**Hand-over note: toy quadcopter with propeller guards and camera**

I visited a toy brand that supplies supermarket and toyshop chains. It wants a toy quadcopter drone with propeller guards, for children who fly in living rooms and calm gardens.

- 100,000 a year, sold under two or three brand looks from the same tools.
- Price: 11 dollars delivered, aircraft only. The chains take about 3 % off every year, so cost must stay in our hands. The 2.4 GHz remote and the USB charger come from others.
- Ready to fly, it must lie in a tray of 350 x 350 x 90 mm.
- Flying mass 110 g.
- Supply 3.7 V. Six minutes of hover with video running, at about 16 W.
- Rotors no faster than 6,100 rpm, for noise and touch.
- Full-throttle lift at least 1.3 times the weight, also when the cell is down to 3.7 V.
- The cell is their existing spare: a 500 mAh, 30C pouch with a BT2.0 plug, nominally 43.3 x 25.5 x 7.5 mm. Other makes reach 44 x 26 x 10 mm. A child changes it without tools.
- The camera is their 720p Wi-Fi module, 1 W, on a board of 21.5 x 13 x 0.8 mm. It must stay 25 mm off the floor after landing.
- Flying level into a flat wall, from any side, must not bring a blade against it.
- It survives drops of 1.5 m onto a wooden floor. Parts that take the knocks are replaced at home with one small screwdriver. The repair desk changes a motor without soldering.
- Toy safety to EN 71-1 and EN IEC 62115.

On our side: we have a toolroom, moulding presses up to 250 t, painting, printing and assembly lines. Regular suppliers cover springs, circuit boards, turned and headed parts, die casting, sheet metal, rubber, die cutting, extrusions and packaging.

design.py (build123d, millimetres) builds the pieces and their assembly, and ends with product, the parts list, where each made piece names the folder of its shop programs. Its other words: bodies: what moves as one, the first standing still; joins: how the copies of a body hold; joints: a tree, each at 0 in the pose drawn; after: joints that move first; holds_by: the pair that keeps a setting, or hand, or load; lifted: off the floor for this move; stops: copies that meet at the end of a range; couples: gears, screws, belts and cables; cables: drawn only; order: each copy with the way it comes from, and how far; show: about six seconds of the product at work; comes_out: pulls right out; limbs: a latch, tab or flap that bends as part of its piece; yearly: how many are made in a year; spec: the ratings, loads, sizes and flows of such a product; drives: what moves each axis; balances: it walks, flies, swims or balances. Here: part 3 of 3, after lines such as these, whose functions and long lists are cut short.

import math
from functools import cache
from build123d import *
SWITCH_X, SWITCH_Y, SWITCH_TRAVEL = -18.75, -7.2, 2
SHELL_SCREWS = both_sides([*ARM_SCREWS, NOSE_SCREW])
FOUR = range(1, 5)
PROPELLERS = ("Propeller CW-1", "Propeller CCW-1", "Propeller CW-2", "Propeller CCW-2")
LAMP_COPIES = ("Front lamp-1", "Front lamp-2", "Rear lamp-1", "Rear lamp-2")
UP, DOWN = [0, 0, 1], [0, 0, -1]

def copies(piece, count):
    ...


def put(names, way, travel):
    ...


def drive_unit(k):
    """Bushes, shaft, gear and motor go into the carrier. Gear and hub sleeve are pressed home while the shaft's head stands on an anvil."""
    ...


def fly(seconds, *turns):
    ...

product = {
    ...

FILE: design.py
    "order": [
        {"put": ["Lower shell-1"]},
        put(copies("Lamp lens", 4), UP, 10), put(list(LAMP_COPIES), UP, 10), put(["Battery door-1"], UP, 22),
        {"group": "cradle", "steps": [{"put": ["Battery cradle-1"]}, put(["Cell pad-1"], DOWN, 14), put(["Battery cell-1"], DOWN, 14)]},
        put(["@cradle"], UP, 20),
        {"group": "battery plugs", "steps": [{"put": ["Power socket-1"]}, put(["Cell plug-1"], [-1, 0, 0], 5)]}, put(["@battery plugs"], UP, 16),
        {"group": "board", "steps": [
            {"put": ["Flight board-1"]}, put(copies("Motor socket", 4) + copies("Lamp socket", 4) + ["Radio aerial-1"], UP, 12),
            put(["Camera socket-1"], DOWN, 6), put(["Switch body-1", "Switch lever-1"], DOWN, 6)]},
        put(["@board"], UP, 16), put(copies("Board screw", 4), UP, 10),
        {"group": "camera", "steps": [{"put": ["Camera lid-1"]}, {"put": ["Video board-1", "Camera eye-1"], "from": DOWN, "travel": 8}, put(["Heat sink-1"], DOWN, 8), put(["Camera case-1"], DOWN, 12)]},
        put(["@camera"], DOWN, 15), put(copies("Camera screw", 2), DOWN, 14), put(["Camera plug-1"], DOWN, 8),
        # The covers stand in the nest that holds the lower shell, and the drives are set on their pegs. With the top still off,
        # the wires are pressed into their clips and plugged in; none of them hangs on the upper shell.
        put(copies("Pod cover", 4), UP, 26),
        *[step for k in FOUR for step in (drive_unit(k), put([f"@drive {k}"], UP, 25))],
        put(copies("Motor plug", 4) + copies("Lamp plug", 4), UP, 8),
        {"group": "top", "steps": [{"put": ["Upper shell-1"]}, put(["Dome-1", "Badge-1", *copies("Nose strip", 2)], UP, 10)]},
        put(["@top"], UP, 30), put(copies("Shell screw", len(SHELL_SCREWS)), DOWN, 12), put(copies("Pod screw", 8), DOWN, 28),
        put(copies("Skid", 2), DOWN, 14),
        put(copies("Guard", 4), UP, 16), put(copies("Guard screw", 4), UP, 10),
        # The sleeve's key carries the propeller's torque, so none of it reaches the hub screw, which is tight in its own formed thread.
        put(list(PROPELLERS), UP, 12), put(copies("Hub screw", 4), UP, 10),
    ],
    "show": [{"move": {"switch": SWITCH_TRAVEL}, "seconds": 0.5}, {"light": True, "seconds": 0.5}, fly(1, 1, 1, 1, 1), fly(2.5, 7, 7, 7, 7), fly(1.5, 10, 10, 12, 12)],
    "spec": {"grams": 110, "size": [310, 310, 81], "volts": 3.7, "watts": 16, "run_hours": 0.1, "use": "toy", "rpm": 6100},
}
